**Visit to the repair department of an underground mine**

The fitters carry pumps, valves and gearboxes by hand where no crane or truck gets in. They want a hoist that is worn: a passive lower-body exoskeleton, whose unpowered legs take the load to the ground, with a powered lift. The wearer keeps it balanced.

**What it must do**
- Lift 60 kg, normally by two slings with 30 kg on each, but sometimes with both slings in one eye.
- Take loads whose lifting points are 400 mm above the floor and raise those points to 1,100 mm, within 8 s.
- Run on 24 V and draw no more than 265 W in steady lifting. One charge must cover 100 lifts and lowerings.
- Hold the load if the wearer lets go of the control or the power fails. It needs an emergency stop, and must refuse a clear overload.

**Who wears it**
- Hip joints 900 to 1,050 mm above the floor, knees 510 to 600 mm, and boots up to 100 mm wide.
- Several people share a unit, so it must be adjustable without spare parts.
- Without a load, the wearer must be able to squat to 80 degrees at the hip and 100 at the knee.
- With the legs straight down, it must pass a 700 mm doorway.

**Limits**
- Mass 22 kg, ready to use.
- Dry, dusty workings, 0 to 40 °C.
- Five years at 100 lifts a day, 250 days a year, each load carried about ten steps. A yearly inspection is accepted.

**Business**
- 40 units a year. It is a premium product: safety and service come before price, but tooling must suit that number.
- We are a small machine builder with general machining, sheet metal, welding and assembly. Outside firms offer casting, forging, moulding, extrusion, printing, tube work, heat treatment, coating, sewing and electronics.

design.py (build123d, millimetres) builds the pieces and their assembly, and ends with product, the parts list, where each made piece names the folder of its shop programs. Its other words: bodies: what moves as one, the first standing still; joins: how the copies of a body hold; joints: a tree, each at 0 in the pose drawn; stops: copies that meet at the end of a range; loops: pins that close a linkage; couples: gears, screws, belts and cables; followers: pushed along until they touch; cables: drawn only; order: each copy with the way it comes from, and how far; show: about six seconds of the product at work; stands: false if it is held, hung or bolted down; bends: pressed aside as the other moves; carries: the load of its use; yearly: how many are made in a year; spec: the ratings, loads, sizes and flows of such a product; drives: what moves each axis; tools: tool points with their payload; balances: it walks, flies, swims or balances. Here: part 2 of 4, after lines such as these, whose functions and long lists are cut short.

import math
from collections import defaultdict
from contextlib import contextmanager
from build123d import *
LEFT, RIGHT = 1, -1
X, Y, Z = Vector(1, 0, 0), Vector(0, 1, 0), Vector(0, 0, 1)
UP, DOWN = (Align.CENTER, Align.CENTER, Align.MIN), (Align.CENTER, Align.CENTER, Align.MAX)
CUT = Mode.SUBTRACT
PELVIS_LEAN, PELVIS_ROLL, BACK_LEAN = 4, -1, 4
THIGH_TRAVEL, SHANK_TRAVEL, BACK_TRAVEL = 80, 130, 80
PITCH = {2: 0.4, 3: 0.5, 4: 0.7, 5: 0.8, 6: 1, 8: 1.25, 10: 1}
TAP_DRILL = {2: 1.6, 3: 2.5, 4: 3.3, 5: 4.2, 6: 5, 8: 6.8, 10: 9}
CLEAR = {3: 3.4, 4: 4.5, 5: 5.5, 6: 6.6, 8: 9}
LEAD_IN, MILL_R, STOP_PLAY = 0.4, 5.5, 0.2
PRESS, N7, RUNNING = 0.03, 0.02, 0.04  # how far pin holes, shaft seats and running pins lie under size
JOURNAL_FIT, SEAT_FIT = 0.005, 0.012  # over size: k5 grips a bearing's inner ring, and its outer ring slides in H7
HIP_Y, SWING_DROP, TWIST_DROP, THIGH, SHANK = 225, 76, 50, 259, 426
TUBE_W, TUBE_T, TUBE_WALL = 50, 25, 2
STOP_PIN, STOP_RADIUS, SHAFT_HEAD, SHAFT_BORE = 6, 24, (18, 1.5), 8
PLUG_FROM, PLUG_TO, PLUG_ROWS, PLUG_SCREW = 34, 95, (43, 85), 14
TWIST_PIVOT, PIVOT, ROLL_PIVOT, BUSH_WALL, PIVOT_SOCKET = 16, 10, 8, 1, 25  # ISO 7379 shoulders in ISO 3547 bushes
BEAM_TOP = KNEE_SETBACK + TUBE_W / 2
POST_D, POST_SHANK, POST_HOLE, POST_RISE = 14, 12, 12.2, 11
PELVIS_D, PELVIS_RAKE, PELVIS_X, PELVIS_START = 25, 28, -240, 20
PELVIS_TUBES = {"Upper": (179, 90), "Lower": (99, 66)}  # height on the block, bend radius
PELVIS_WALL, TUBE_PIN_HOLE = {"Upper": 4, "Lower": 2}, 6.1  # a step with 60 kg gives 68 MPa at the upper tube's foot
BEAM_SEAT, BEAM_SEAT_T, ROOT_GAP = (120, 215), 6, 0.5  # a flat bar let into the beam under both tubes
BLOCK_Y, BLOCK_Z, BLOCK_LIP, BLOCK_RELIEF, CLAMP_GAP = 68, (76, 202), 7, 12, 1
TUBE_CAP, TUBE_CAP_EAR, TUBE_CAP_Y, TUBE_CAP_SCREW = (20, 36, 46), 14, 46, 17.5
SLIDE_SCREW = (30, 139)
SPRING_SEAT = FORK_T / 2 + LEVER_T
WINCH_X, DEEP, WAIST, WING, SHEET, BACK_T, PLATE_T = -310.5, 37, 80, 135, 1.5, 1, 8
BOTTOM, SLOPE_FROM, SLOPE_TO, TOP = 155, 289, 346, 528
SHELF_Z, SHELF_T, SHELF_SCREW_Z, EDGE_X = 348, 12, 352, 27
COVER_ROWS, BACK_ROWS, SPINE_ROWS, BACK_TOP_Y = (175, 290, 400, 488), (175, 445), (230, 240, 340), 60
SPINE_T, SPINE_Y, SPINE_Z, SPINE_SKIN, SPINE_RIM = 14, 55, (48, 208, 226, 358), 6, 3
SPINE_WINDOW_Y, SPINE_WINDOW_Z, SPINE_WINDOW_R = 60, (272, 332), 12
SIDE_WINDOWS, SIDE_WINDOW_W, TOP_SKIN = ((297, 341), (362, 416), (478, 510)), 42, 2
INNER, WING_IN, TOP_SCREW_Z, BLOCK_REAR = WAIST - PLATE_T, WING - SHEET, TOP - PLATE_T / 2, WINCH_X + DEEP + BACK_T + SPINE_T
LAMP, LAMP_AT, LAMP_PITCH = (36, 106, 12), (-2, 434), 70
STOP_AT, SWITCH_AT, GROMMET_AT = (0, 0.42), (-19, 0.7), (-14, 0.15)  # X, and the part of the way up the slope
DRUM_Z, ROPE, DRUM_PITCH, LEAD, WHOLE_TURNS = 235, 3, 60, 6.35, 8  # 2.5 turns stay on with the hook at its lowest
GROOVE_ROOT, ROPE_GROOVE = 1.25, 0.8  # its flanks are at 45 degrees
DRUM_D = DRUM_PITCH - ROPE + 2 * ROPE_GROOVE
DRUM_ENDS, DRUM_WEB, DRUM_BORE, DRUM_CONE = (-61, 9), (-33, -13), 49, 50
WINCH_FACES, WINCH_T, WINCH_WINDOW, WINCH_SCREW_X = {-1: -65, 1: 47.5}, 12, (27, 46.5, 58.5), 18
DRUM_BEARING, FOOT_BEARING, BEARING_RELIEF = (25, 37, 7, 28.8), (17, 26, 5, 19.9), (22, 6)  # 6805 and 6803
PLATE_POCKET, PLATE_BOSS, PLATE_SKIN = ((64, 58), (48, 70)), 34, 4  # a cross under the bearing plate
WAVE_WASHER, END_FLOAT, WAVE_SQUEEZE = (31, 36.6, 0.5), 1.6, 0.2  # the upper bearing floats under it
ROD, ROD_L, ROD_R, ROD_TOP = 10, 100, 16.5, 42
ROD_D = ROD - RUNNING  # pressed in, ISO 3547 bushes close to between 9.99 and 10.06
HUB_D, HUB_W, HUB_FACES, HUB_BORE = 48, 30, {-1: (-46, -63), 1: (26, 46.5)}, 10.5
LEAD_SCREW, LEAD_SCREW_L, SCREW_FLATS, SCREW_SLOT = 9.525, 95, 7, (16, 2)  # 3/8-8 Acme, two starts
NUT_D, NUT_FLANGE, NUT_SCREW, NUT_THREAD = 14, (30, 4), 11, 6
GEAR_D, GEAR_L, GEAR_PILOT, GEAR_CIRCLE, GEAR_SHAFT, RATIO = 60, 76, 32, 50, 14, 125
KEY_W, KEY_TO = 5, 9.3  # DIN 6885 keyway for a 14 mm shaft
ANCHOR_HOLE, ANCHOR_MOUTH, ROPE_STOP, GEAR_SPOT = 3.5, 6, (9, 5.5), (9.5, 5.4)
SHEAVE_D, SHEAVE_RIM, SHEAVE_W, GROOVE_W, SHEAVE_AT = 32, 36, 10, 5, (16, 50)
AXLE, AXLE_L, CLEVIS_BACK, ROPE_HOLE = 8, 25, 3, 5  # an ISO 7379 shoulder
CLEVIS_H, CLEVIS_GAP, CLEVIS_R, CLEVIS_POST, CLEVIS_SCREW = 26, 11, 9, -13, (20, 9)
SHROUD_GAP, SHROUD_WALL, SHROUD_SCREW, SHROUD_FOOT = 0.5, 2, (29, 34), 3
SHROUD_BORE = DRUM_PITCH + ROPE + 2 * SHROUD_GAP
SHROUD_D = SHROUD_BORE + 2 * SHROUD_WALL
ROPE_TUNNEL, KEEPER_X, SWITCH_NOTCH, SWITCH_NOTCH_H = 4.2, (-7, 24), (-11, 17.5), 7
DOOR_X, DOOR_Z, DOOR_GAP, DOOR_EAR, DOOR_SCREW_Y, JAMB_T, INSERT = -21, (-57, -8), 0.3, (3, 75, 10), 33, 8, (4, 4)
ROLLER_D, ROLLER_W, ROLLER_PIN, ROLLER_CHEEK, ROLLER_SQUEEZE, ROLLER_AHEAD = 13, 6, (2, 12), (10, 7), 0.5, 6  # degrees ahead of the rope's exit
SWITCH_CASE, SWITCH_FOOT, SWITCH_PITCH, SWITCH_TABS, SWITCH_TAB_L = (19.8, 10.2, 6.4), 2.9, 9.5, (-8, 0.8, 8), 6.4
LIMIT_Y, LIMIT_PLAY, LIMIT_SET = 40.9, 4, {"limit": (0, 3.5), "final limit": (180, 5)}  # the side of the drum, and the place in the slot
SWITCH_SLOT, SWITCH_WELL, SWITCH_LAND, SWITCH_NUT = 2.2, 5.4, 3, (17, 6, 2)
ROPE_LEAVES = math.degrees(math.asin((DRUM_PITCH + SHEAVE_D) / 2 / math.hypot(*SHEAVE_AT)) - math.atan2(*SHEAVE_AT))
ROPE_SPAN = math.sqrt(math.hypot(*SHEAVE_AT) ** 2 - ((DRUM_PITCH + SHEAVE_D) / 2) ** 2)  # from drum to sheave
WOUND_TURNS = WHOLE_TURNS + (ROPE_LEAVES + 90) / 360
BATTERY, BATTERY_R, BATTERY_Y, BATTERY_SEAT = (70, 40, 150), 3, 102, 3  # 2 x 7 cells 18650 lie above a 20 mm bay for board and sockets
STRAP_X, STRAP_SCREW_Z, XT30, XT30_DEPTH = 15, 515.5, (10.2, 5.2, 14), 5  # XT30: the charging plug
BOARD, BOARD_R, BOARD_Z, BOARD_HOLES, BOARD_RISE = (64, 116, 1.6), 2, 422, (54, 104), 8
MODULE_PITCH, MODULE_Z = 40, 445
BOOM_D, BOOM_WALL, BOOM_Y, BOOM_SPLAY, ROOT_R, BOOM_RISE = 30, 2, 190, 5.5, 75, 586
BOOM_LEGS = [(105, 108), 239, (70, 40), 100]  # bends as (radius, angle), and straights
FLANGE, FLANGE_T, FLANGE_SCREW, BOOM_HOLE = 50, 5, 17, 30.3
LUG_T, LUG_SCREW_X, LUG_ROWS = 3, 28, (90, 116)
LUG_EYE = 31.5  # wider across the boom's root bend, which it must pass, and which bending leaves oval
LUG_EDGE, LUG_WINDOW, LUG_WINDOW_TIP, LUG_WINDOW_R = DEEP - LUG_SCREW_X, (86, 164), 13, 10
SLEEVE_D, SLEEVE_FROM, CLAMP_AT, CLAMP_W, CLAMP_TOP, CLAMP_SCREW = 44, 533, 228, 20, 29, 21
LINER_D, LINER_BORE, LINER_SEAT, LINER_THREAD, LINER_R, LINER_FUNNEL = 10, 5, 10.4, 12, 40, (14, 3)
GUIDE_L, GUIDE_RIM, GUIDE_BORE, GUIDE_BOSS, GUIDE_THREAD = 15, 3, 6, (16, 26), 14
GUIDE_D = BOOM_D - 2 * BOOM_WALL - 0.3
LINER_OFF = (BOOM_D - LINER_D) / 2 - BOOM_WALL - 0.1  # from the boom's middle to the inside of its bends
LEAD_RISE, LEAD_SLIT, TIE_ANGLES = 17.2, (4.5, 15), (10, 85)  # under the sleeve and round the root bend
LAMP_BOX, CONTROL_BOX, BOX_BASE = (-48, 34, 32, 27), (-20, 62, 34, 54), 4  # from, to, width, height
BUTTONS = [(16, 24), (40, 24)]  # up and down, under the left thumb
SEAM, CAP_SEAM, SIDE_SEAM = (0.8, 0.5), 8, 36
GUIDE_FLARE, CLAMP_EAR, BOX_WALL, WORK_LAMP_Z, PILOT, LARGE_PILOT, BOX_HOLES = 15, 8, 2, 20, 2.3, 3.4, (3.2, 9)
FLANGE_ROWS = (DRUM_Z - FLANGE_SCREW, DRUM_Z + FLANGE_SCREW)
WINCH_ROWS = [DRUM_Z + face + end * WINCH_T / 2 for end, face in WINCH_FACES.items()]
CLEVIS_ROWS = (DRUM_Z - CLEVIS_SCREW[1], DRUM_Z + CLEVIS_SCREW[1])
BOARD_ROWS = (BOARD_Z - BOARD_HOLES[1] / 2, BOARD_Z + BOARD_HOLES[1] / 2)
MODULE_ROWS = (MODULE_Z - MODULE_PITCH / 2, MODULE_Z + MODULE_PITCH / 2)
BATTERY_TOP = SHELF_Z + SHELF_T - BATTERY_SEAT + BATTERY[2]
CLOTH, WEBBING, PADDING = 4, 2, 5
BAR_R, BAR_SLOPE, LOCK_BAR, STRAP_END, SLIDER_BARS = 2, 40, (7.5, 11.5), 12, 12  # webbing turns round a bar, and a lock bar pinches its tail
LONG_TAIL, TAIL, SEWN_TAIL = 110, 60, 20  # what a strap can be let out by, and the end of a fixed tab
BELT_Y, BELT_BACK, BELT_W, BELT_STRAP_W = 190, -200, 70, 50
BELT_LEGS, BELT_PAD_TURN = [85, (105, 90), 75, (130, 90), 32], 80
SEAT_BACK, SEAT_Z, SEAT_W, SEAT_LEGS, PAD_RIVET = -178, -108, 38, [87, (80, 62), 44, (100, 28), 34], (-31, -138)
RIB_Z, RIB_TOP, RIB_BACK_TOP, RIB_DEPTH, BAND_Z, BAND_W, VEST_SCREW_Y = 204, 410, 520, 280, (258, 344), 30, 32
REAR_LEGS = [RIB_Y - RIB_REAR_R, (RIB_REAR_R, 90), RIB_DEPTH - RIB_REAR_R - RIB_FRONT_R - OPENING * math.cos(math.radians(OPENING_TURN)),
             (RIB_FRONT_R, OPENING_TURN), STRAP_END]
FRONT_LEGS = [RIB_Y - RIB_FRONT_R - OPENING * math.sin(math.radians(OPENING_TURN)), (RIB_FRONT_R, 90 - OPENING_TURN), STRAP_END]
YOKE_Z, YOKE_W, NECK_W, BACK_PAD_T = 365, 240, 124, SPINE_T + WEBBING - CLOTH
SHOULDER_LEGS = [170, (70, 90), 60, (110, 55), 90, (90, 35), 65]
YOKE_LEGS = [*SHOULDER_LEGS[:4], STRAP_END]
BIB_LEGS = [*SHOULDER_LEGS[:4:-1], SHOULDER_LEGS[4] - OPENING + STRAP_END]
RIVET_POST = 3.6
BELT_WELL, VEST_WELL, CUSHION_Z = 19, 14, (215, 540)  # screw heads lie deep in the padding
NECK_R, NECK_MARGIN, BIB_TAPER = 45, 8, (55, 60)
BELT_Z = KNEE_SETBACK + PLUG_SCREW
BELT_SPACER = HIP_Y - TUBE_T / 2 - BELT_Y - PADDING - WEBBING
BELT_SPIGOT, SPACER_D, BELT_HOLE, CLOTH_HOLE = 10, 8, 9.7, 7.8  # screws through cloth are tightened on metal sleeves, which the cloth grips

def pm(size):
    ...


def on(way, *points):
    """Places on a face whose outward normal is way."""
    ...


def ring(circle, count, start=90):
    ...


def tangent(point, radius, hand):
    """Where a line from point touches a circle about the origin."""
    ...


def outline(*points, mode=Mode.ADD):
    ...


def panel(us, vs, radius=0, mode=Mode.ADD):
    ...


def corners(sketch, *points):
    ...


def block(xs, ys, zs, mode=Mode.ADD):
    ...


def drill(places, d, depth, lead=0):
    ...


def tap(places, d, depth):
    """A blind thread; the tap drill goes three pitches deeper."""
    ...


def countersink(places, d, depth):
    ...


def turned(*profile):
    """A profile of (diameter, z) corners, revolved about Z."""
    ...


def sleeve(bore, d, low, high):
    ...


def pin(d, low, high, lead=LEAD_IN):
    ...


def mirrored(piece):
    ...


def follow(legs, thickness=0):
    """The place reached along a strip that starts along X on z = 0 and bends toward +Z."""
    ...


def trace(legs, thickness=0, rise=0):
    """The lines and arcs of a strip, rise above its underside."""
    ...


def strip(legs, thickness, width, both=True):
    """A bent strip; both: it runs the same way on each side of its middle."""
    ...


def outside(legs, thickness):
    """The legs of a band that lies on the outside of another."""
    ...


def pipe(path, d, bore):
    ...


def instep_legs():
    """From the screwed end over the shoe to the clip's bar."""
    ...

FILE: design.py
def make_beam_seat():
    """Gives both tubes a flat under their whole end face, and leads their load into the beam's side walls."""
    with BuildPart() as seat:
        block((BEAM_TOP - BEAM_SEAT_T, BEAM_TOP), pm(TUBE_T / 2), (BEAM_SEAT[0] + ROOT_GAP, BEAM_SEAT[1] - ROOT_GAP))
    return seat.part


def make_spring_post():
    with BuildPart() as post:
        add(turned((0, -TUBE_T / 2), (POST_SHANK - 1, -TUBE_T / 2), (POST_SHANK, 0.5 - TUBE_T / 2), (POST_SHANK, TUBE_T / 2),
                   (POST_D, TUBE_T / 2), (POST_D, SPRING_SEAT), (0, SPRING_SEAT)))
        tap(on(Z, (0, 0, SPRING_SEAT)), 6, 15)
    return post.part


def pelvis_path(level):
    """The bending plane and legs of a left pelvis tube, with stock for its mitre."""
    height, radius = PELVIS_TUBES[level]
    start = (Rot(0, BACK_LEAN, 0) * Pos(PELVIS_X, PELVIS_START, height)).position
    rake = math.radians(PELVIS_RAKE)
    drop = (start.Z - BEAM_TOP) / math.cos(rake)
    return Plane(start, x_dir=Y, z_dir=(math.sin(rake), 0, -math.cos(rake))), [HIP_Y - PELVIS_START - radius, (radius, 90), round(drop - radius + 8)]


def tube_pin_hole(level, side=LEFT):
    return Rot(0, BACK_LEAN, 0) * on(X, (PELVIS_X + PELVIS_D / 2, side * TUBE_CAP_Y, PELVIS_TUBES[level][0]))[0]


def pelvis_tube(level):
    plane, legs = pelvis_path(level)
    with BuildPart() as tube:
        add(pipe([plane * edge for edge in trace(legs)], PELVIS_D, PELVIS_D - 2 * PELVIS_WALL[level]))
        split(bisect_by=Plane.XY.offset(BEAM_TOP))
        drill([tube_pin_hole(level)], TUBE_PIN_HOLE, PELVIS_D)
    return tube.part


def make_upper_left_tube():
    return pelvis_tube("Upper")


def make_upper_right_tube():
    return mirrored(pelvis_tube("Upper"))


def make_lower_left_tube():
    return pelvis_tube("Lower")


def make_lower_right_tube():
    return mirrored(pelvis_tube("Lower"))


def tube_cap_holes(x):
    return on(X, *[(x, 0, z) for z in pm(TUBE_CAP_SCREW)])


def block_side_holes(side):
    return on(Y * side, *[(BLOCK_REAR - 1, side * BLOCK_Y, height) for height, _ in PELVIS_TUBES.values()])


def make_pelvis_block():
    rear, face = BLOCK_REAR, PELVIS_X - CLAMP_GAP / 2
    with BuildPart() as piece:
        with BuildSketch(Plane.YZ.offset(face)):
            panel(pm(BLOCK_Y), BLOCK_Z, 4)
            panel(pm(PELVIS_START - 1), (BLOCK_Z[0] + 39, BLOCK_Z[1] - 39), 8, CUT)
        extrude(amount=rear - BLOCK_LIP - face)
        block((rear - BLOCK_LIP, rear), pm(SPINE_Y + 0.1), (0, TOP), CUT)  # the spine's guide
        with BuildSketch(Plane.YZ.offset(face)):
            for side in pm(1):
                panel((side * 39, side * (BLOCK_Y + 10)), (SLIDE_SCREW[1] - 17, SLIDE_SCREW[1] + 17), 8)
        extrude(amount=-BLOCK_RELIEF, mode=CUT)
        for height, _ in PELVIS_TUBES.values():
            drill(on(Y, (PELVIS_X, BLOCK_Y, height)), PELVIS_D, 2 * BLOCK_Y)
            drill([Pos(face, y, height) * at for y in pm(TUBE_CAP_Y) for at in tube_cap_holes(0)], 5, face - rear)
            drill(on(-X, *[(rear, y, height) for y in pm(TUBE_CAP_Y)]), STOP_PIN - PRESS, face - rear, LEAD_IN)  # a dowel keys each tube
        for side in pm(1):
            tap(block_side_holes(side), 4, 9)
        drill(on(X, *[(face, y, SLIDE_SCREW[1]) for y in pm(SLIDE_SCREW[0])]), 8, face - rear)
    return piece.part


def make_tube_cap():
    with BuildPart() as cap:
        with BuildSketch(Plane.YZ.offset(CLAMP_GAP / 2)):
            RectangleRounded(*TUBE_CAP[1:], 6)
        extrude(amount=TUBE_CAP[0])
        Cylinder(PELVIS_D / 2, TUBE_CAP[1], rotation=(90, 0, 0), mode=CUT)
        for end in pm(1):
            block((CLAMP_GAP / 2 + TUBE_CAP_EAR, 2 * TUBE_CAP[0]), pm(TUBE_CAP[1]), (end * (TUBE_CAP_SCREW - 5), end * TUBE_CAP[2]), CUT)
        drill(tube_cap_holes(CLAMP_GAP / 2 + TUBE_CAP_EAR), CLEAR[5], TUBE_CAP_EAR)
        drill(on(X, (CLAMP_GAP / 2 + TUBE_CAP[0], 0, 0)), TUBE_PIN_HOLE, TUBE_CAP[0])
    return cap.part


def make_belt_spacer():
    end = BELT_SPACER + WEBBING
    return turned((CLEAR[6], 0), (18, 0), (18, BELT_SPACER), (BELT_SPIGOT, BELT_SPACER), (BELT_SPIGOT, end), (CLEAR[6], end))


# ---------------------------------------------------------------- back housing

def edge_holes(end, out, rows, ys=pm(WAIST - PLATE_T / 2)):
    """Screws into the side plates' front (1) or rear (-1) edges."""
    return on(X * end, *[(end * (DEEP + out), y, z) for z in rows for y in ys])


def side_holes(side, y, rows, x=EDGE_X):
    return on(Y * side, *[(dx, side * y, z) for z in rows for dx in pm(x)])


def make_side_plate():
    """Centred on y = 0; both sides are the same piece."""
    face = PLATE_T / 2
    with BuildPart() as plate:
        with BuildSketch(Plane.XZ) as profile:
            panel(pm(DEEP), (BOTTOM + SHEET, TOP - PLATE_T))
            fillet(corners(profile, (-DEEP, BOTTOM)), 2)
            for window in SIDE_WINDOWS:
                panel(pm(SIDE_WINDOW_W / 2), window, MILL_R, CUT)
            with Locations((0, DRUM_Z)):  # pilots the boom's root
                Circle(BOOM_HOLE / 2, mode=CUT)
        extrude(amount=face, both=True)
        drill(side_holes(1, face, FLANGE_ROWS, FLANGE_SCREW), 6, PLATE_T)
        drill(side_holes(1, face, [SHELF_SCREW_Z]), CLEAR[4], PLATE_T)
        drill(side_holes(1, face, BOARD_ROWS) + side_holes(1, face, [STRAP_SCREW_Z], STRAP_X) + side_holes(1, face, MODULE_ROWS, MODULE_PITCH / 2), 3, PLATE_T)
        for side in pm(1):
            countersink(side_holes(side, face, CLEVIS_ROWS, CLEVIS_SCREW[0]), 4, PLATE_T)
            countersink(side_holes(side, face, WINCH_ROWS, WINCH_SCREW_X), 5, PLATE_T)
        tap(edge_holes(1, 0, SPINE_ROWS + BACK_ROWS, [0]) + edge_holes(-1, 0, COVER_ROWS, [0]), 4, 11)
        tap(on(Z, *[(x, 0, TOP - PLATE_T) for x in pm(EDGE_X)]), 4, 10)
    return plate.part


def top_holes():
    return on(Z, *[(x, y, TOP) for y in pm(WAIST - PLATE_T / 2) for x in pm(EDGE_X)])


def lug_holes(side, z):
    return on(Z, *[(x, side * y, z) for y in LUG_ROWS for x in pm(LUG_SCREW_X)])


def make_top_plate():
    with BuildPart() as plate:
        with BuildSketch(Plane.XY.offset(TOP)):
            panel(pm(DEEP), pm(WING_IN), 2)
        extrude(amount=-PLATE_T)
        with BuildSketch(Plane.XY.offset(TOP - PLATE_T)):  # pockets
            panel((4 - DEEP, DEEP - 17), pm(INNER - 3), 8)
            for side in pm(1):
                panel(pm(LUG_SCREW_X - LUG_EDGE), (side * (WAIST + 3), side * (WING_IN - 4)), 8)
        extrude(amount=PLATE_T - TOP_SKIN, mode=CUT)
        countersink(top_holes(), 4, PLATE_T)
        for side in pm(1):
            drill(lug_holes(side, TOP), 6, PLATE_T)
            tap(side_holes(side, WING_IN, [TOP_SCREW_Z]), 4, 8)
        tap(edge_holes(1, 0, [TOP_SCREW_Z], [*pm(BACK_TOP_Y), *pm(VEST_SCREW_Y)]), 4, 13)
    return plate.part


def make_shelf():
    with BuildPart() as shelf:
        with BuildSketch(Plane.XY.offset(SHELF_Z)):
            panel(pm(DEEP), (WAIST, WING_IN), 2)
            panel(pm(21), (WAIST + 8, WING_IN - 5), MILL_R, CUT)
        extrude(amount=SHELF_T)
        with BuildSketch(Plane.XY.offset(SHELF_Z + SHELF_T)):
            with Locations((0, BATTERY_Y)):
                RectangleRounded(BATTERY[0] + 0.6, BATTERY[1] + 0.6, BATTERY_R + 0.3)
        extrude(amount=-BATTERY_SEAT, mode=CUT)
        tap(side_holes(1, WING_IN, [SHELF_SCREW_Z]) + side_holes(-1, -WAIST, [SHELF_SCREW_Z]), 4, 10)
    return shelf.part


def make_back_plate():
    half = [(WAIST + 1, BOTTOM + SHEET + 0.3), (WAIST + 1, SLOPE_FROM - 1), (WING_IN - 0.5, SLOPE_TO), (WING_IN - 0.5, TOP)]
    with BuildPart() as plate:
        with BuildSketch(Plane.YZ.offset(DEEP)) as profile:
            outline(*half, *[(-y, z) for y, z in half[::-1]])
            fillet(profile.vertices(), 1)
        extrude(amount=BACK_T)
        drill(edge_holes(1, BACK_T, SPINE_ROWS + BACK_ROWS) + edge_holes(1, BACK_T, [TOP_SCREW_Z], [*pm(BACK_TOP_Y), *pm(VEST_SCREW_Y)]), CLEAR[4], BACK_T)
    return plate.part


def make_spine():
    """The load prises the housing off the foot of its wide part, so two of each side's three 10.9 screws sit there. They are tightened to 2.5 N m."""
    half = list(zip((SPINE_Y, SPINE_Y, WAIST + 4, WAIST + 4), SPINE_Z))
    with BuildPart() as spine:
        with BuildSketch(Plane.YZ.offset(DEEP + BACK_T)) as profile:
            outline(*half, *[(-y, z) for y, z in half[::-1]])
            fillet(profile.vertices(), 8)
            with Locations(*[(y, SLIDE_SCREW[1] - BACK_TRAVEL / 2) for y in pm(SLIDE_SCREW[0])]):
                SlotOverall(BACK_TRAVEL + 8.1, 8.4, rotation=90, mode=CUT)
            panel(pm(SPINE_WINDOW_Y), SPINE_WINDOW_Z, SPINE_WINDOW_R, CUT)
            panel(pm(14), (SPINE_Z[0] + 16, SPINE_Z[2] + 16), 10, CUT)
        extrude(amount=SPINE_T)
        with BuildSketch(Plane.YZ.offset(DEEP + BACK_T)):  # the top bar carries only the vest
            panel(pm(SPINE_WINDOW_Y), (SPINE_WINDOW_Z[0], SPINE_Z[-1] - SPINE_RIM), SPINE_WINDOW_R)
        extrude(amount=SPINE_T - SPINE_SKIN, mode=CUT)
        countersink(edge_holes(1, BACK_T + SPINE_T, SPINE_ROWS), 4, SPINE_T)
        drill(edge_holes(1, BACK_T + SPINE_T, BAND_Z, pm(VEST_SCREW_Y)), 4, SPINE_T)
    return spine.part


def rear_cover_legs():
    return [TOP - BOTTOM - 2 * SHEET, (SHEET, 90), 2 * DEEP + BACK_T - SHEET]


def make_rear_cover():
    """X runs down the back from the top edge; the flange closes the bottom."""
    with BuildPart() as cover:
        add(strip(rear_cover_legs(), SHEET, 2 * WAIST, both=False))
        drill(on(-Z, *[(TOP - z, y, 0) for z in COVER_ROWS for y in pm(WAIST - PLATE_T / 2)]), CLEAR[4], SHEET)
    return cover.part


def wing_corners():
    """The flat rear face of the left wing, as (y, z)."""
    return [(WAIST + 0.5, SLOPE_FROM), (WING - 2 * SHEET, SLOPE_TO), (WING - 2 * SHEET, TOP), (WAIST + 0.5, TOP)]


def wing_flanges():
    """The slope and the side of the left wing: the plane at the middle of each bend's start, and its width."""
    low, knee, top = [Vector(-DEEP - SHEET, y, z) for y, z in wing_corners()[:3]]
    spans = [(low, knee + (low - knee).normalized()), (knee + Z, top)]
    return [(Plane((a + b) / 2, x_dir=(b - a).cross(X), z_dir=X), (b - a).length) for a, b in spans]


def on_slope(side, x, part):
    (y0, z0), (y1, z1) = wing_corners()[:2]
    way = Vector(0, side * (z1 - z0), y0 - y1).normalized()
    return Plane(Vector(x, side * (y0 + part * (y1 - y0)), z0 + part * (z1 - z0)) + way * 2 * SHEET, x_dir=X, z_dir=way).location


def lamp_holes(side, y):
    return on(Y * side, *[(LAMP_AT[0], side * y, LAMP_AT[1] + z) for z in pm(LAMP_PITCH / 2)])


def wing_holes(side):
    """Places and diameters, drawn as on the left wing."""
    screws = side_holes(1, WING, [SHELF_SCREW_Z, TOP_SCREW_Z]) + lamp_holes(1, WING)
    holes = [(at, CLEAR[4]) for at in screws] + [(at, 8) for at in on(Y, (LAMP_AT[0], WING, LAMP_AT[1])) + [on_slope(1, *GROMMET_AT)]]
    if side == LEFT:
        return holes + [(on_slope(1, *STOP_AT), 12.2)]  # GX12 charging socket
    return holes + [(on_slope(1, *STOP_AT), 16.2), (on_slope(1, *SWITCH_AT), 12.2)]


def wing_cover(side):
    with BuildPart() as cover:
        with BuildSketch(Plane.YZ.offset(-DEEP)):
            outline(*wing_corners())
        extrude(amount=-SHEET)
        for plane, width in wing_flanges():
            add(plane * strip(rear_cover_legs()[1:], SHEET, width, both=False))
        for at, d in wing_holes(side):
            drill([at], d, 2 * SHEET)
        with Locations(on_slope(1, *GROMMET_AT)):  # the cover comes off the boom's lead by this slit
            Box(*LEAD_SLIT, 2 * SHEET, align=(Align.CENTER, Align.MIN, Align.MAX), mode=CUT)
    return cover.part


def make_left_wing_cover():
    return wing_cover(LEFT)


def make_right_wing_cover():
    return mirrored(wing_cover(RIGHT))


def battery_strap_legs():
    return [9.5, (SHEET, 90), BATTERY_Y + BATTERY[1] / 2 - WAIST - 3 * SHEET, (SHEET, -90), 18]


def make_battery_strap():
    with BuildPart() as strap:
        add(strip(battery_strap_legs(), SHEET, 12, both=False))
        drill(on(-Z, (BATTERY_TOP + 2 * SHEET + battery_strap_legs()[0] - STRAP_SCREW_Z, 0, 0)), CLEAR[3], SHEET)
    return strap.part


def make_controller_board():
    with BuildPart() as board:
        with BuildSketch():
            RectangleRounded(*BOARD[:2], BOARD_R)
            with GridLocations(*BOARD_HOLES, 2, 2):
                Circle(1.6, mode=CUT)
        extrude(amount=BOARD[2])
    return board.part


# ---------------------------------------------------------------- winch

def limit_frame(end, kind):
    """A limit switch, lying flat on the plate above (1) or below (-1) the drum."""
    turn, x = LIMIT_SET[kind]
    return Rot(0, 0, turn) * Pos(x, -LIMIT_Y, WINCH_FACES[end] - end * SWITCH_CASE[2] / 2)


def make_switch_nut():
    with BuildPart() as nut:
        with BuildSketch():
            RectangleRounded(*SWITCH_NUT[:2], 1)
        extrude(amount=SWITCH_NUT[2])
        drill(on(-Z, *[(x, 0, 0) for x in pm(SWITCH_PITCH / 2)]), 2, SWITCH_NUT[2])
    return nut.part


def winch_plate(end, bearing, room=0):
    """The plate above (1) or below (-1) the drum. The switches are loosened and set from its outer side."""
    near, (half, inner, outer) = WINCH_FACES[end], WINCH_WINDOW
    with BuildPart() as plate:
        with BuildSketch(Plane.XY.offset(near)):
            panel(pm(DEEP - 0.2), pm(INNER))
            for side in pm(1):
                panel(pm(half), (side * inner, side * outer), MILL_R, CUT)
        extrude(amount=end * WINCH_T)
        drill(on(Z * -end, (0, 0, near)), bearing[1] + SEAT_FIT, bearing[2] + room, LEAD_IN)
        for width, land in ((SWITCH_SLOT, 0), (SWITCH_WELL, SWITCH_LAND)):
            with BuildSketch(Plane.XY.offset(near + end * land)):
                with Locations(*[(side * LIMIT_SET["limit"][1], -side * LIMIT_Y) for side in pm(1)]):
                    SlotCenterToCenter(SWITCH_PITCH + 2 * LIMIT_PLAY, width)
            extrude(amount=end * WINCH_T, mode=CUT)
        for side in pm(1):
            tap(side_holes(side, INNER, [near + end * WINCH_T / 2], WINCH_SCREW_X), 5, 9.5)
    return plate.part


def gear_holes(z):
    return on(-Z, *[(x, y, z) for x, y in ring(GEAR_CIRCLE, 4, 45)])


def make_motor_plate():
    face = WINCH_FACES[1]
    with BuildPart() as plate:
        add(winch_plate(1, DRUM_BEARING, END_FLOAT))
        drill(on(-Z, (0, 0, face)), GEAR_PILOT, WINCH_T)
        drill(gear_holes(face), CLEAR[5], WINCH_T)
        drill(gear_holes(face), *GEAR_SPOT)
    return plate.part


def shroud_holes(out=0):
    return on(Z, *[(x, y, WINCH_FACES[-1] + out) for x in pm(SHROUD_SCREW[0]) for y in pm(SHROUD_SCREW[1])])


def make_bearing_plate():
    face = WINCH_FACES[-1]
    with BuildPart() as plate:
        add(winch_plate(-1, FOOT_BEARING))
        drill(on(Z, (0, 0, face)), *BEARING_RELIEF)
        with BuildSketch(Plane.XY.offset(face - BEARING_RELIEF[1])):  # takes the lead screw's flats
            RectangleRounded(SCREW_SLOT[0], SCREW_FLATS + 0.1, 3)
        extrude(amount=-SCREW_SLOT[1], mode=CUT)
        with BuildSketch(Plane.XY.offset(face - PLATE_SKIN)):
            for arm in PLATE_POCKET:
                RectangleRounded(*arm, MILL_R)
            Circle(PLATE_BOSS / 2, mode=CUT)
        extrude(amount=-WINCH_T, mode=CUT)
        countersink(on(-Z, (0, 0, face - WINCH_T)), 4, WINCH_T)
        tap(shroud_holes(), 3, 7)
    return plate.part


def rod_holes(way, z):
    return on(way, *[(x, 0, z) for x in pm(ROD_R)])


def hub(end, bearing, bore, rod_seat):
    """A yoke that holds the upper (1) or lower (-1) ends of both rods in blind seats, with its journal."""
    (face, back), seat = HUB_FACES[end], WINCH_FACES[end]
    tip, shoulder, journal = seat + end * bearing[2], int(bearing[3]), bearing[0] + JOURNAL_FIT
    with BuildPart() as piece:
        add(turned((bore, face), (HUB_D, face), (HUB_D, back), (shoulder, back), (shoulder, seat), (journal, seat), (journal, tip - end * 0.5), (journal - 1, tip), (bore, tip)))
        block(pm(HUB_D), pm(HUB_W / 2), (face, tip), Mode.INTERSECT)
        drill(rod_holes(Z * -end, face), rod_seat, abs(ROD_TOP - ROD_L * (end < 0) - face), LEAD_IN)
    return piece.part


def make_driving_rod():
    return pin(ROD_D, 0, ROD_L)


def set_screw_hole():
    return on(-Y, (0, -HUB_W / 2, sum(HUB_FACES[1]) / 2))[0]


def make_upper_hub():
    with BuildPart() as piece:
        add(hub(1, DRUM_BEARING, GEAR_SHAFT, ROD_D - PRESS))
        block(pm(KEY_W / 2), (0, KEY_TO), (0, ROD_L), CUT)
        drill([set_screw_hole()], 4, HUB_W / 2)
    return piece.part


def make_lower_hub():
    """The rods have play in its seats, and are bonded there with the drum beside it, which so sets their pitch."""
    return hub(-1, FOOT_BEARING, HUB_BORE, ROD)


def anchor_hole(side):
    return on(Y * -side, (0, -side * DRUM_D / 2, -LEAD * WOUND_TURNS))[0]

def drum_blank():
    """The cones at its ends work the limit switches."""
    (low, high), cone = DRUM_ENDS, (DRUM_D - DRUM_CONE) / 2
    with BuildPart() as blank:
        add(turned((DRUM_BORE, low), (DRUM_CONE, low), (DRUM_D, low + cone), (DRUM_D, high - cone), (DRUM_CONE, high), (DRUM_BORE, high),
                   (DRUM_BORE, DRUM_WEB[1]), (NUT_D, DRUM_WEB[1]), (NUT_D, DRUM_WEB[0]), (DRUM_BORE, DRUM_WEB[0])))
        drill(rod_holes(Z, DRUM_WEB[1]), ROD + 2 * BUSH_WALL, DRUM_WEB[1] - DRUM_WEB[0], LEAD_IN)
        tap(nut_holes(0), 3, NUT_THREAD)
    return blank.part


def nut_holes(out):
    return on(-Z, *[(0, y, DRUM_WEB[0] - out) for y in pm(NUT_SCREW)])


def make_drum():
    root, flank = (DRUM_PITCH - ROPE) / 2, ROPE_GROOVE + 0.1
    with BuildPart() as turn:
        with BuildSketch(Plane.XZ):
            outline((root, -GROOVE_ROOT / 2), (root + flank, -GROOVE_ROOT / 2 - flank), (root + flank, GROOVE_ROOT / 2 + flank), (root, GROOVE_ROOT / 2))
        sweep(path=Edge.make_helix(LEAD, LEAD, root), is_frenet=True)
    with BuildPart() as drum:
        add(drum_blank())
        for start in (0, 180):
            for k in range(math.floor(DRUM_ENDS[0] / LEAD), math.ceil(DRUM_ENDS[1] / LEAD)):
                add(Pos(0, 0, k * LEAD) * Rot(0, 0, ROPE_LEAVES + start) * turn.part, mode=CUT, clean=False)
        drill([anchor_hole(side) for side in pm(1)], ANCHOR_HOLE, DRUM_D / 4, (ANCHOR_MOUTH - ANCHOR_HOLE) / 2)
    return drum.part


def roller_frame(side):
    """Its X runs out from the drum's axis."""
    return Rot(0, 0, 180 * (side == RIGHT) + ROPE_LEAVES - ROLLER_AHEAD) * Pos((DRUM_PITCH + ROPE + ROLLER_D) / 2 - ROLLER_SQUEEZE, 0, 0)


def door_holes(out=0):
    return on(-X, *[(DOOR_X - out, y, sum(DOOR_Z) / 2) for y in pm(DOOR_SCREW_Y)])


def make_drum_shroud():
    """Carries a pinch roller for each rope, which keeps the wound turns tight, and shuts the rope in from there to its liner.
    A rope without load is so pushed out of its boom, and goes slack only at the hook."""
    foot, top, keeper, end = WINCH_FACES[-1], SHEAVE_W / 2, SHEAVE_RIM / 2 + SHROUD_GAP, INNER - CLEVIS_BACK - SHROUD_GAP
    with BuildPart() as shroud:
        add(sleeve(0, SHROUD_D, foot, top))
        with BuildSketch(Plane.XY.offset(foot)):
            for x in pm(SHROUD_SCREW[0]):
                SlotCenterPoint((0, 0), (x, SHROUD_SCREW[1]), 10)
        extrude(amount=SHROUD_FOOT)
        block((DOOR_X, DOOR_X + JAMB_T), pm(DOOR_EAR[1] / 2), (foot, (sum(DOOR_Z) + DOOR_EAR[2]) / 2))
        with BuildSketch(Plane.XY, Plane.XY.rotated((0, 0, 180))):  # the sheaves' keepers
            panel(KEEPER_X, (0, SHEAVE_AT[1]))
            panel((KEEPER_X[0], SHEAVE_AT[0] - keeper), (SHEAVE_AT[1], end))
            with Locations(SHEAVE_AT):
                Circle(keeper, mode=CUT)
        extrude(amount=top, both=True)
        for side in pm(1):
            with BuildSketch(Plane(roller_frame(side))):  # the roller's cheeks
                Circle(ROLLER_CHEEK[0] / 2)
                panel((-ROLLER_D, 0), pm(ROLLER_CHEEK[0] / 2))
                panel((-ROLLER_D, -SHROUD_WALL), pm(ROLLER_CHEEK[0]))
            extrude(amount=ROLLER_CHEEK[1], both=True)
            with Locations(roller_frame(side)):
                Cylinder(ROLLER_D / 2 + SHROUD_GAP, ROLLER_W + 2 * SHROUD_GAP, mode=CUT)
            drill([roller_frame(side) * Pos(0, 0, ROLLER_CHEEK[1])], ROLLER_PIN[0] + 0.1, ROLLER_CHEEK[1] + ROLLER_PIN[1] / 2)
            out = (X * side).rotate(Axis.Z, ROPE_LEAVES)
            drill(on(out.cross(Z), out * DRUM_PITCH / 2), ROPE_TUNNEL, ROPE_SPAN)
        Hole(SHROUD_BORE / 2)
        block((-SHROUD_D, DOOR_X), pm(SHROUD_D), DOOR_Z, CUT)
        for side in pm(1):  # for the limit switches' levers
            block([side * x for x in SWITCH_NOTCH], (-side * SHROUD_D, 0), (foot, foot + SWITCH_NOTCH_H), CUT)
        drill(shroud_holes(SHROUD_FOOT), CLEAR[3], SHROUD_FOOT)
        drill(door_holes(), INSERT[0], INSERT[1] + 2)
    return shroud.part


def make_shroud_door():
    """Behind the rear cover. It bares the wound turns and, with the ropes paid out, their knots; an old rope draws the new one through."""
    with BuildPart() as door:
        add(sleeve(0, SHROUD_D, DOOR_Z[0] + DOOR_GAP, DOOR_Z[1] - DOOR_GAP))
        with Locations((DOOR_X - DOOR_EAR[0] / 2, 0, sum(DOOR_Z) / 2)):
            Box(*DOOR_EAR)
        Hole(SHROUD_BORE / 2)
        block((DOOR_X, SHROUD_D), pm(SHROUD_D), DOOR_Z, CUT)
        drill(door_holes(DOOR_EAR[0]), CLEAR[3], DOOR_EAR[0])
    return door.part


def make_sheave():
    root = SHEAVE_D - ROPE
    with BuildPart() as sheave:
        add(sleeve(AXLE + 2 * BUSH_WALL, SHEAVE_RIM, *pm(SHEAVE_W / 2)))
        add(turned((root, -ROPE / 2), (root, ROPE / 2), (SHEAVE_RIM, GROOVE_W / 2), (SHEAVE_RIM, -GROOVE_W / 2)), mode=CUT)
        drill(on(Z, (0, 0, SHEAVE_W / 2)), AXLE + 2 * BUSH_WALL, SHEAVE_W, LEAD_IN)
    return sheave.part


def make_sheave_clevis():
    x, y = SHEAVE_AT
    half, heel = x + CLEVIS_R, INNER - 14
    touch = tangent((-half - x, heel - y), CLEVIS_R, 1)
    with BuildPart() as clevis:
        with BuildSketch():
            outline((-half, heel), (-half, INNER), (half, INNER), (half, y), (x + touch[0], y + touch[1]))
            with Locations(SHEAVE_AT):
                Circle(CLEVIS_R)
        extrude(amount=CLEVIS_H / 2, both=True)
        with BuildSketch(Plane.XZ):
            panel((CLEVIS_POST, 2 * half), pm(CLEVIS_GAP / 2), 5.2)
        extrude(amount=CLEVIS_BACK - INNER, mode=CUT)
        drill(on(Y, (0, INNER, 0)), ROPE_HOLE, CLEVIS_BACK, LEAD_IN)
        drill(on(Z, (x, y, CLEVIS_H / 2)), AXLE, CLEVIS_H, LEAD_IN)
        tap(side_holes(1, INNER, pm(CLEVIS_SCREW[1]), CLEVIS_SCREW[0]), 4, 9.5)
    return clevis.part


# ---------------------------------------------------------------- booms

def root_legs():
    return [BOOM_Y - WAIST - ROOT_R, (ROOT_R, 90), SLEEVE_FROM - DRUM_Z - ROOT_R]


def crest_legs():
    return [BOOM_RISE - SLEEVE_FROM, *BOOM_LEGS]


def root_plane(side):
    return Plane((0, side * WAIST, DRUM_Z), x_dir=Y * side, z_dir=Z).location


def crest_plane(side):
    return Pos(0, side * BOOM_Y, SLEEVE_FROM) * Rot(0, 0, side * BOOM_SPLAY) * Plane((0, 0, 0), x_dir=Z, z_dir=X).location


def boom_path(side):
    return [root_plane(side) * edge for edge in trace(root_legs())] + [crest_plane(side) * edge for edge in trace(crest_legs())]


def liner_end(seated, run, bend):
    """The liner's legs from its end, out of its seat, taut along the boom's straight run to the inside of the first bend, and round it."""
    radius, angle = bend
    free = math.sqrt(run ** 2 + (radius - LINER_R) ** 2 - (radius - LINER_OFF - LINER_R) ** 2)
    slope = math.degrees(math.atan2(radius - LINER_R, run) - math.atan2(radius - LINER_OFF - LINER_R, free))
    return [seated, (LINER_R, slope), free, (radius - LINER_OFF, angle - slope)]


def liner_path(side):
    """The liner lies where the rope pulls it: on the boom's wall, inside each bend."""
    (radius, angle), reach, tip_bend, tip = BOOM_LEGS
    first, last = liner_end(GUIDE_RIM + GUIDE_L, root_legs()[0] - GUIDE_L, root_legs()[1]), liner_end(LINER_THREAD, tip - GUIDE_BOSS[1], tip_bend)
    root = [root_plane(side) * Pos(-GUIDE_RIM, 0, 0) * edge for edge in trace(first)]
    crest = [crest_plane(side) * Pos(crest_legs()[0], 0, LINER_OFF) * edge for edge in trace([(radius - LINER_OFF, angle), reach, *last[::-1]])]
    return [*root, Edge.make_spline([root[-1] @ 1, crest[0] @ 0], [Z, Z]), *crest]


def make_left_boom():
    return pipe(boom_path(LEFT), BOOM_D, BOOM_D - 2 * BOOM_WALL)


def make_right_boom():
    return mirrored(make_left_boom())


def make_boom_flange():
    with BuildPart() as flange:
        with BuildSketch():
            RectangleRounded(FLANGE, FLANGE, FLANGE / 2 - FLANGE_SCREW)
            Circle(BOOM_HOLE / 2, mode=CUT)
            with GridLocations(2 * FLANGE_SCREW, 2 * FLANGE_SCREW, 2, 2):
                Circle(CLEAR[6] / 2, mode=CUT)
        extrude(amount=FLANGE_T)
    return flange.part


def make_boom_lug():
    """Holds the boom against the twist of ropes that meet in a V. Its eye is welded all round from both sides.
    It grips the top plate by friction: the faces are masked from the coat, and its 10.9 screws are tightened to 12 N m."""
    root, shoulder, inner = LUG_ROWS[0] - LUG_EDGE, LUG_ROWS[1] + LUG_EDGE, LUG_SCREW_X - LUG_EDGE
    touch = tangent((DEEP, shoulder - BOOM_Y), SLEEVE_D / 2, 1)
    half = [(DEEP, root), (DEEP, shoulder), (touch[0], BOOM_Y + touch[1])]
    opening = [(inner, LUG_WINDOW[0]), (inner, shoulder), (LUG_WINDOW_TIP, LUG_WINDOW[1])]
    with BuildPart() as lug:
        with BuildSketch() as profile:
            outline(*half, *[(-x, y) for x, y in half[::-1]])
            fillet(corners(profile, (-DEEP, root), (DEEP, root)), LUG_EDGE)
            with Locations((0, BOOM_Y)):
                Circle(SLEEVE_D / 2)
                SlotOverall(LUG_EYE, BOOM_HOLE, mode=CUT)
            with Locations(*lug_holes(LEFT, 0)):
                Circle(CLEAR[6] / 2, mode=CUT)
        extrude(amount=LUG_T)
        with BuildSketch() as window:
            outline(*opening, *[(-x, y) for x, y in opening[::-1]])
            fillet(window.vertices(), LUG_WINDOW_R)
        extrude(amount=LUG_T, mode=CUT)
    return lug.part


def make_rope_guide():
    """Plugs a boom's tip and anchors the liner in an M10 x 1 thread. Its throat is wider than the liner's bore, and opens in a trumpet toward the free rope."""
    plug, throat, core, boss, end = GUIDE_D / 2, GUIDE_BORE / 2, TAP_DRILL[LINER_D] / 2, GUIDE_BOSS[0] / 2, -GUIDE_BOSS[1]
    floor = end + GUIDE_THREAD + 3 * PITCH[LINER_D]
    start = floor + 1.5
    mouth = throat + GUIDE_FLARE - math.sqrt(GUIDE_FLARE ** 2 - (GUIDE_RIM - start) ** 2)
    with BuildPart() as guide:
        with BuildSketch(Plane.XZ) as section:
            with BuildLine():
                Polyline((mouth, GUIDE_RIM), (BOOM_D / 2, GUIDE_RIM), (BOOM_D / 2, 0), (plug, 0), (plug, 1 - GUIDE_L), (plug - 1, -GUIDE_L),
                         (boss, -GUIDE_L), (boss, end), (LINER_D / 2, end), (LINER_D / 2, end + GUIDE_THREAD), (core, end + GUIDE_THREAD),
                         (core, floor), (throat, floor + 0.6 * (core - throat)), (throat, start))
                TangentArc((throat, start), (mouth, GUIDE_RIM), tangent=(0, 1))
            make_face()
            fillet(corners(section, (mouth, GUIDE_RIM)), 6)
        revolve(axis=Axis.Z)
    return guide.part


def make_liner_bush():
    """Plugs a boom's root. The liner is drawn taut through it and cut flush, and slides in it as heat and the rope's drag change its length."""
    return turned((LINER_SEAT, GUIDE_RIM), (BOOM_D, GUIDE_RIM), (BOOM_D, 0), (GUIDE_D, 0), (GUIDE_D, 1 - GUIDE_L), (GUIDE_D - 2, -GUIDE_L),
                  (LINER_FUNNEL[0], -GUIDE_L), (LINER_SEAT, LINER_FUNNEL[1] - GUIDE_L))


def clamp_half():
    """Half a clamp round a boom that runs along X."""
    with BuildPart() as half:
        with BuildSketch(Plane.YZ):
            Circle(SLEEVE_D / 2)
            RectangleRounded(2 * CLAMP_SCREW + 12, 2 * CLAMP_EAR, 3)
            Circle(BOOM_D / 2, mode=CUT)
            panel(pm(SLEEVE_D), (-SLEEVE_D, CLAMP_GAP / 2), mode=CUT)
        extrude(amount=CLAMP_W / 2, both=True)
    return half.part


def clamp_holes(way, z):
    return on(way, *[(0, y, z) for y in pm(CLAMP_SCREW)])


def make_clamp_strap():
    with BuildPart() as strap:
        add(clamp_half())
        drill(clamp_holes(Z, CLAMP_TOP), CLEAR[4], CLAMP_TOP)
        drill(clamp_holes(Z, CLAMP_TOP), 8.6, CLAMP_TOP - CLAMP_EAR)
    return strap.part


def saddle_holes(z):
    return on(Z, *[(0, y, z) for y in pm(8)])


def make_clamp_saddle():
    with BuildPart() as saddle:
        add(clamp_half())
        block(pm(CLAMP_W / 2), pm(13), (BOOM_D / 2 + 1, CLAMP_TOP))
        with Locations(*clamp_holes(Z, CLAMP_EAR - 3)):
            Cylinder(4.5, 7, align=UP)
        block((-CLAMP_W, 4), pm(2.5), (0, CLAMP_TOP), CUT)  # the lead's way
        add(sleeve(5, BOX_HOLES[1] - 0.5, CLAMP_TOP, CLAMP_TOP + BOX_BASE + 1))  # pilots the base, and bushes its hole for the lead
        drill(saddle_holes(CLAMP_TOP), PILOT, 11)
        drill(clamp_holes(-Z, 0), LARGE_PILOT, CLAMP_TOP)
    return saddle.part


def lid_holes(box, z):
    return on(-Z, (box[0] + 6, 0, z), (box[1] - 6, 0, z))


def box_base(box, ears=()):
    half = box[2] / 2
    with BuildPart() as base:
        with BuildSketch() as plan:
            panel(box[:2], pm(half), 3)
            for x in ears:
                panel((x - 5, x + 5), pm(half + 4))
                fillet(corners(plan, *[(x + dx, y) for dx in pm(5) for y in pm(half)]), 3.5)
            Circle(BOX_HOLES[1] / 2, mode=CUT)
        extrude(amount=BOX_BASE)
        for x in ears:
            for side in pm(1):
                block((x - 5, x + 5), (side * (half + 0.4), side * (half + 4)), (0, BOX_BASE + 8))
        drill(saddle_holes(BOX_BASE) + lid_holes(box, 0), BOX_HOLES[0], BOX_BASE)
    return base.part


def button_holes():
    return on(-Y, *[(x, -CONTROL_BOX[2] / 2, z) for x, z in BUTTONS])


def box_shell(box, crown, seams, visor=0):
    rear, front, width, height = box
    top = BOX_BASE + height
    with BuildPart() as shell:
        with BuildSketch(Plane.YZ.offset(rear)) as section:
            panel(pm(width / 2), (BOX_BASE, top))
            fillet(section.vertices().group_by(Axis.Y)[-1], crown)
        extrude(amount=front + visor - rear)
        ends = shell.edges().group_by(Axis.X)
        fillet([edge for edge in (ends[0] if visor else ends[0] + ends[-1]) if edge.center().Z > BOX_BASE + 1], 3)
        with BuildSketch(*[Plane.YZ.offset(x) for x in seams]) as seam:  # the seams of its end caps
            panel(pm(width), (0, 2 * top))
            panel(pm(width / 2 - SEAM[1]), (0, top - SEAM[1]), mode=CUT)
            fillet(seam.vertices().group_by(Axis.Y)[1], crown - SEAM[1])
        extrude(amount=SEAM[0] / 2, both=True, mode=CUT)
        with BuildSketch(Plane.YZ.offset(rear + BOX_WALL)) as room:
            panel(pm(width / 2 - BOX_WALL), (0, top - BOX_WALL))
            fillet(room.vertices().group_by(Axis.Y)[-1], crown - BOX_WALL)
        extrude(amount=front - rear - 2 * BOX_WALL, mode=CUT)
        if visor:
            extrude(Pos(front - rear - BOX_WALL, 0, 0) * room.sketch, amount=visor, mode=CUT)
            with BuildSketch(Plane.XZ):
                outline((front + 1, BOX_BASE), (front + visor + 1, top), (front + visor + 1, BOX_BASE))
            extrude(amount=width, both=True, mode=CUT)
            drill(on(X, (front, 0, WORK_LAMP_Z)), 12.3, BOX_WALL)
        for x in (rear + 1, front - 10):  # screw bosses
            block((x, x + 9), pm(4), (BOX_BASE, BOX_BASE + 9))
        drill(lid_holes(box, BOX_BASE), PILOT, 9)
    return shell.part


def make_lamp_box_base():
    return box_base(LAMP_BOX)


def make_lamp_box():
    rear, front, width, height = LAMP_BOX
    with BuildPart() as shell:
        add(box_shell(LAMP_BOX, 7, (rear + CAP_SEAM, front - 1), visor=22))
        with BuildSketch(Plane.YZ.offset(rear)):  # the rear cap's sunk panel
            with Locations((0, BOX_BASE + height / 2)):
                RectangleRounded(width - 10, height - 10, 4)
        extrude(amount=0.8, mode=CUT)
    return shell.part


def make_control_box_base():
    return box_base(CONTROL_BOX, ears=(-4, 36))


def make_control_box():
    rear, front, width, _ = CONTROL_BOX
    with BuildPart() as shell:
        add(box_shell(CONTROL_BOX, 14, [front - CAP_SEAM]))
        for side in pm(1):
            block((rear, front - CAP_SEAM), (side * (width / 2 - SEAM[1]), side * width), (SIDE_SEAM, SIDE_SEAM + SEAM[0]), CUT)
        drill(button_holes(), 12.3, BOX_WALL)
    return shell.part


# ---------------------------------------------------------------- harness

def doubled(legs, tail):
    """The legs of a strap that turns round a buckle's bar at its end, and runs back on itself."""
    across, rise, slope = 2 * BAR_R + WEBBING, WEBBING + 0.1, math.radians(BAR_SLOPE)
    ramp = (across * math.cos(slope) - rise) / math.sin(slope)
    back = [(BAR_R, -180 - BAR_SLOPE), ramp, (BAR_R, BAR_SLOPE)]
    for leg in [legs[-1] - across * math.sin(slope) - ramp * math.cos(slope), *outside(legs[-2::-1], rise)]:
        part = min(1, tail / flat_length(leg, WEBBING))
        if part > 0:
            back.append((leg[0], -leg[1] * part) if isinstance(leg, tuple) else leg * part)
        tail -= flat_length(leg, WEBBING)
    return legs + back


def strap_legs(name):
    seat_end = (SEAT_LEGS[2] - SLIDER_BARS) / 2
    return doubled(*{"Belt strap": (outside(BELT_LEGS, PADDING), LONG_TAIL),
                     "Seat strap": ([*SEAT_LEGS[:2], seat_end], TAIL),
                     "Seat tab": ([*SEAT_LEGS[:2:-1], seat_end], SEWN_TAIL),
                     "Rear band": (outside(REAR_LEGS, CLOTH), LONG_TAIL),
                     "Front band": (outside(FRONT_LEGS, CLOTH), SEWN_TAIL),
                     "Shoulder strap": (outside(YOKE_LEGS[2:], CLOTH), LONG_TAIL),
                     "Bib tab": (outside([STRAP_END, *BIB_LEGS[1:]], CLOTH), SEWN_TAIL),
                     "Instep strap": (instep_legs(), TAIL)}[name])


def belt(legs, thickness, width, rear, hole):
    with BuildPart() as piece:
        add(strip(legs, thickness, width))
        drill(on(X, *[(HIP_Y, 0, -row - rear) for row in PLUG_ROWS]), hole, 2 * HIP_Y)
    return piece.part


def belt_pad_legs():
    return [*BELT_LEGS[:3], (BELT_LEGS[3][0], BELT_PAD_TURN)]


def make_belt_pad():
    return belt(belt_pad_legs(), PADDING, BELT_W, BELT_BACK - PADDING, BELT_WELL)


def make_belt_strap():
    return belt(strap_legs("Belt strap"), WEBBING, BELT_STRAP_W, BELT_BACK - PADDING - WEBBING, BELT_HOLE)


def make_hip_pad():
    """Hangs from the belt and carries the seat strap."""
    with BuildPart() as pad:
        with BuildSketch() as profile:
            outline((-102, BELT_Z + 24), (-102, BELT_Z - 24), (-54, -50), (-54, SEAT_Z - 42), (-8, SEAT_Z - 42), (-8, -30), (-22, BELT_Z - 36), (-22, BELT_Z + 24))
            fillet(profile.vertices(), 12)
            with Locations(*[(-row, BELT_Z) for row in PLUG_ROWS]):
                Circle(BELT_WELL / 2, mode=CUT)
            with Locations(PAD_RIVET):
                Circle(RIVET_POST / 2, mode=CUT)
        extrude(amount=PADDING / 2, both=True)
    return pad.part


def make_seat_strap():
    return strip(strap_legs("Seat strap"), WEBBING, SEAT_W)


def make_seat_tab():
    return strip(strap_legs("Seat tab"), WEBBING, SEAT_W, both=False)


def vest_holes(rows):
    return on(-Z, *[(x, y, 0) for y in rows for x in pm(VEST_SCREW_Y)])


def flat_length(leg, thickness):
    return math.radians(abs(leg[1])) * (leg[0] + thickness / 2) if isinstance(leg, tuple) else leg


def armhole():
    """The rear panel's upper edge in the flat, as (distance from the middle, height above the panel's middle)."""
    middle, end = (RIB_Z + RIB_BACK_TOP) / 2, sum(flat_length(leg, CLOTH) for leg in REAR_LEGS)
    return Edge.make_three_point_arc((110, RIB_BACK_TOP + 5 - middle), (215, RIB_TOP + 12 - middle), (end + 3, RIB_TOP - middle))


def along(legs, thickness, distance):
    """The place on a bent strip that lies so far along it in the flat."""
    for k, leg in enumerate(legs):
        length = flat_length(leg, thickness)
        if distance <= length or k == len(legs) - 1:
            return follow(legs[:k] + [(leg[0], leg[1] * distance / length) if isinstance(leg, tuple) else distance], thickness)
        distance -= length


def make_rear_panel():
    middle, edge = (RIB_Z + RIB_BACK_TOP) / 2, armhole()
    with BuildPart() as piece:
        add(strip(REAR_LEGS, CLOTH, RIB_BACK_TOP - RIB_Z, both=False))
        for point in [edge @ (k / 16) for k in range(17)]:
            with BuildSketch(Plane(along(REAR_LEGS, CLOTH, point.X) * Plane.YZ.location)):
                panel((point.Y, point.Y + 150), (-2, CLOTH + 2))
        loft(mode=CUT)
        mirror(about=Plane.YZ)
        drill(vest_holes([z - middle for z in BAND_Z]), CLOTH_HOLE, CLOTH)
    return piece.part


def make_front_panel():
    return strip(FRONT_LEGS, CLOTH, RIB_TOP - RIB_Z)


def make_rear_band():
    with BuildPart() as band:
        add(strip(strap_legs("Rear band"), WEBBING, BAND_W))
        drill(vest_holes([0]), CLOTH_HOLE, WEBBING)
    return band.part


def make_front_band():
    return strip(strap_legs("Front band"), WEBBING, BAND_W)


def neck_end(at, span, end):
    with BuildSketch(Plane(at)) as neck:
        panel(span, pm(NECK_W / 2))
        fillet(neck.vertices().group_by(Axis.X)[end], NECK_R)
    extrude(neck.sketch, amount=CLOTH, mode=CUT)


def make_yoke():
    """Upper back and shoulder pads in one; X runs up the back."""
    radius, angle = YOKE_LEGS[3]
    with BuildPart() as yoke:
        add(strip(YOKE_LEGS, CLOTH, YOKE_W, both=False))
        add(follow(YOKE_LEGS[:3], CLOTH) * Pos(0, 0, -1) * strip([(radius - 1, angle), 2 * STRAP_END], CLOTH + 2, NECK_W, both=False), mode=CUT)
        neck_end(follow(YOKE_LEGS[:2], CLOTH), (NECK_MARGIN, YOKE_LEGS[2]), 0)
        drill(on(-Z, *[(TOP_SCREW_Z - YOKE_Z, y, 0) for y in pm(VEST_SCREW_Y)]), CLOTH_HOLE, CLOTH)
    return yoke.part


def make_bib():
    """X runs up the chest from its seam on the front panel."""
    with BuildPart() as bib:
        add(strip(BIB_LEGS, CLOTH, YOKE_W, both=False))
        neck_end(follow(BIB_LEGS[:2], CLOTH), (NECK_MARGIN, SHOULDER_LEGS[4]), 0)
        with BuildSketch():
            for side in pm(1):
                outline((0, side * YOKE_W / 2), (BIB_TAPER[0], side * YOKE_W / 2), (0, side * BIB_TAPER[1]))
        extrude(amount=CLOTH, mode=CUT)
    return bib.part


def make_shoulder_strap():
    return strip(strap_legs("Shoulder strap"), WEBBING, BAND_W, both=False)


def make_bib_tab():
    return strip(strap_legs("Bib tab"), WEBBING, BAND_W, both=False)


def make_back_cushion():
    """Lines the vest along the backbone, and covers the yoke's screws."""
    with BuildPart() as cushion:
        with BuildSketch():
            panel(pm(REAR_LEGS[0]), CUSHION_Z, 12)
            with Locations(*[(y, z) for y in pm(VEST_SCREW_Y) for z in BAND_Z]):
                Circle(VEST_WELL / 2, mode=CUT)
        extrude(amount=BACK_PAD_T)
    return cushion.part


def make_back_pad():
    with BuildPart() as pad:
        with BuildSketch() as profile:
            panel(pm(YOKE_W / 2), (YOKE_Z, TOP - 14))
            panel(pm(VEST_SCREW_Y + 16), (YOKE_Z, TOP + 6))
            fillet(profile.vertices(), 8)
            with Locations(*[(y, TOP_SCREW_Z) for y in pm(VEST_SCREW_Y)]):
                Circle(SPACER_D / 2 + 0.25, mode=CUT)
            with Locations(*[(y, BACK_ROWS[1]) for y in pm(WAIST - PLATE_T / 2)]):
                Circle(5, mode=CUT)
        extrude(amount=BACK_PAD_T)
    return pad.part


# ---------------------------------------------------------------- bought parts

def hex_socket(z, across, depth):
    with BuildSketch(Plane.XY.offset(z)) as socket:
        RegularPolygon(across / 2, 6, major_radius=False)
    extrude(socket.sketch, amount=-depth, mode=CUT)


def shank(d, length):
    return [(0, -length), (0.8 * d, -length), (d, 0.1 * d - length)]


def make_button_screw(d, length):
    head, height = {3: 5.7, 4: 7.6, 5: 9.5, 6: 10.5}[d], 0.55 * d
    with BuildPart() as screw:
        with BuildSketch(Plane.XZ):
            with BuildLine():
                Polyline((0.38 * d, height), (0, height), *[(x / 2, z) for x, z in shank(d, length)], (d / 2, 0), (head / 2, 0), (head / 2, 0.15 * height))
                RadiusArc((head / 2, 0.15 * height), (0.38 * d, height), -0.6 * head)
            make_face()
        revolve(axis=Axis.Z)
        hex_socket(height, {3: 2, 4: 2.5, 5: 3, 6: 4}[d], 0.6 * height)
    return screw.part


def make_cap_screw(d, length):
    head = {2: 3.8, 3: 5.5, 4: 7, 5: 8.5, 6: 10, 8: 13}[d]
    with BuildPart() as screw:
        add(turned(*shank(d, length), (d, 0), (head, 0), (head, 0.9 * d), (0.9 * head, d), (0, d)))
        hex_socket(d, {2: 1.5, 3: 2.5, 4: 3, 5: 4, 6: 5, 8: 6}[d], 0.55 * d)
    return screw.part


def make_countersunk_screw(d, length):
    with BuildPart() as screw:
        add(turned(*shank(d, length), (d, -0.62 * d), (2.24 * d, 0), (0, 0)))
        hex_socket(0, {4: 2.5, 5: 3, 6: 4}[d], 0.44 * d)
    return screw.part


def make_tapping_screw(d, length):
    head, height = {2.9: (5.5, 2.4), 4.2: (8, 3.4)}[d]
    with BuildPart() as screw:
        add(turned((0, -length), (0.2 * d, -length), (d, 0.8 * d - length), (d, 0), (head, 0), (head, 0.6 * height), (0.65 * head, height), (0, height)))
        for arms in ((d / 2, d / 8), (d / 8, d / 2)):
            block(*map(pm, arms), (height / 2, height), CUT)
    return screw.part


def make_set_screw(d, length):
    with BuildPart() as screw:
        add(pin(d, -length, 0))
        hex_socket(0, d / 2, 0.6 * d)
    return screw.part


def make_door_insert():
    return sleeve(3, INSERT[0], -INSERT[1], 0)


def make_lock_nut():
    with BuildPart() as nut:
        add(make_nut(6, 10, 0, 5.2))
        add(turned((6, 5.2), (9.4, 5.2), (8, 7), (6, 7)))
    return nut.part


def make_pad_rivet():
    return turned((0, -0.8), (8, -0.8), (9, 0), (RIVET_POST, 0), (RIVET_POST, PADDING + 1.2), (0, PADDING + 1.2))


def make_pad_rivet_cap():
    return turned((RIVET_POST, 0), (9, 0), (9, 0.6), (6, 1.7), (0, 1.7), (0, 1.2), (RIVET_POST, 1.2))


def make_dowel(d, length):
    return pin(d, 0, length, d / 10)


def make_board_spacer():
    return sleeve(3.2, 6, 0, BOARD_RISE)


def make_washer(bore, d, thickness):
    return sleeve(bore, d, 0, thickness)


def make_nut(d, across, low, high):
    with BuildPart() as nut:
        with BuildSketch(Plane.XY.offset(low)):
            RegularPolygon(across / 2, 6, major_radius=False)
            Circle(d / 2, mode=CUT)
        extrude(amount=high - low)
    return nut.part


def make_shoulder_screw(d, length):
    """ISO 7379; the shoulder's end seats at z = 0."""
    thread, reach, head, height, key = {8: (6, 11, 13, 5.5, 4), 10: (8, 13, 16, 7, 5), 16: (12, 18, 24, 11, 8)}[d]
    with BuildPart() as screw:
        add(turned(*shank(thread, reach), (thread, 0), (d - RUNNING, 0), (d - RUNNING, length), (head, length), (head, length + height - 0.6), (head - 1.2, length + height), (0, length + height)))
        hex_socket(length + height, key, 0.6 * height)
    return screw.part


def make_flanged_bush(bore, flange, length):
    # Drawn as pressed in; free, it is 0.03 to 0.07 larger
    return turned((bore, 1), (flange, 1), (flange, 0), (bore + 2, 0), (bore + 2, 1.6 - length), (bore + 1.6, 1 - length), (bore, 1 - length))


def make_plain_bush(bore, length):
    return sleeve(bore, bore + 2 * BUSH_WALL, *pm(length / 2))


def make_wave_washer():
    """Its three crests lie on z = 0. Free, it is 3 high, and so presses into both the plate and the bearing's outer ring."""
    bore, d, thickness = WAVE_WASHER
    wave = (END_FLOAT + 2 * WAVE_SQUEEZE - thickness) / 2
    rims = [Edge.make_spline([(x, y, wave * (math.cos(3 * math.atan2(y, x)) - 1)) for x, y in ring(circle, 36, 0)], periodic=True) for circle in (bore, d)]
    with BuildPart() as washer:
        extrude(Face.make_surface_from_curves(*rims), amount=thickness, dir=-Z)
    return washer.part


def make_pinch_roller():
    return sleeve(ROLLER_PIN[0] + RUNNING, ROLLER_D, *pm(ROLLER_W / 2))


def make_inner_ring(bearing):
    return sleeve(bearing[0], bearing[3], 0, bearing[2])
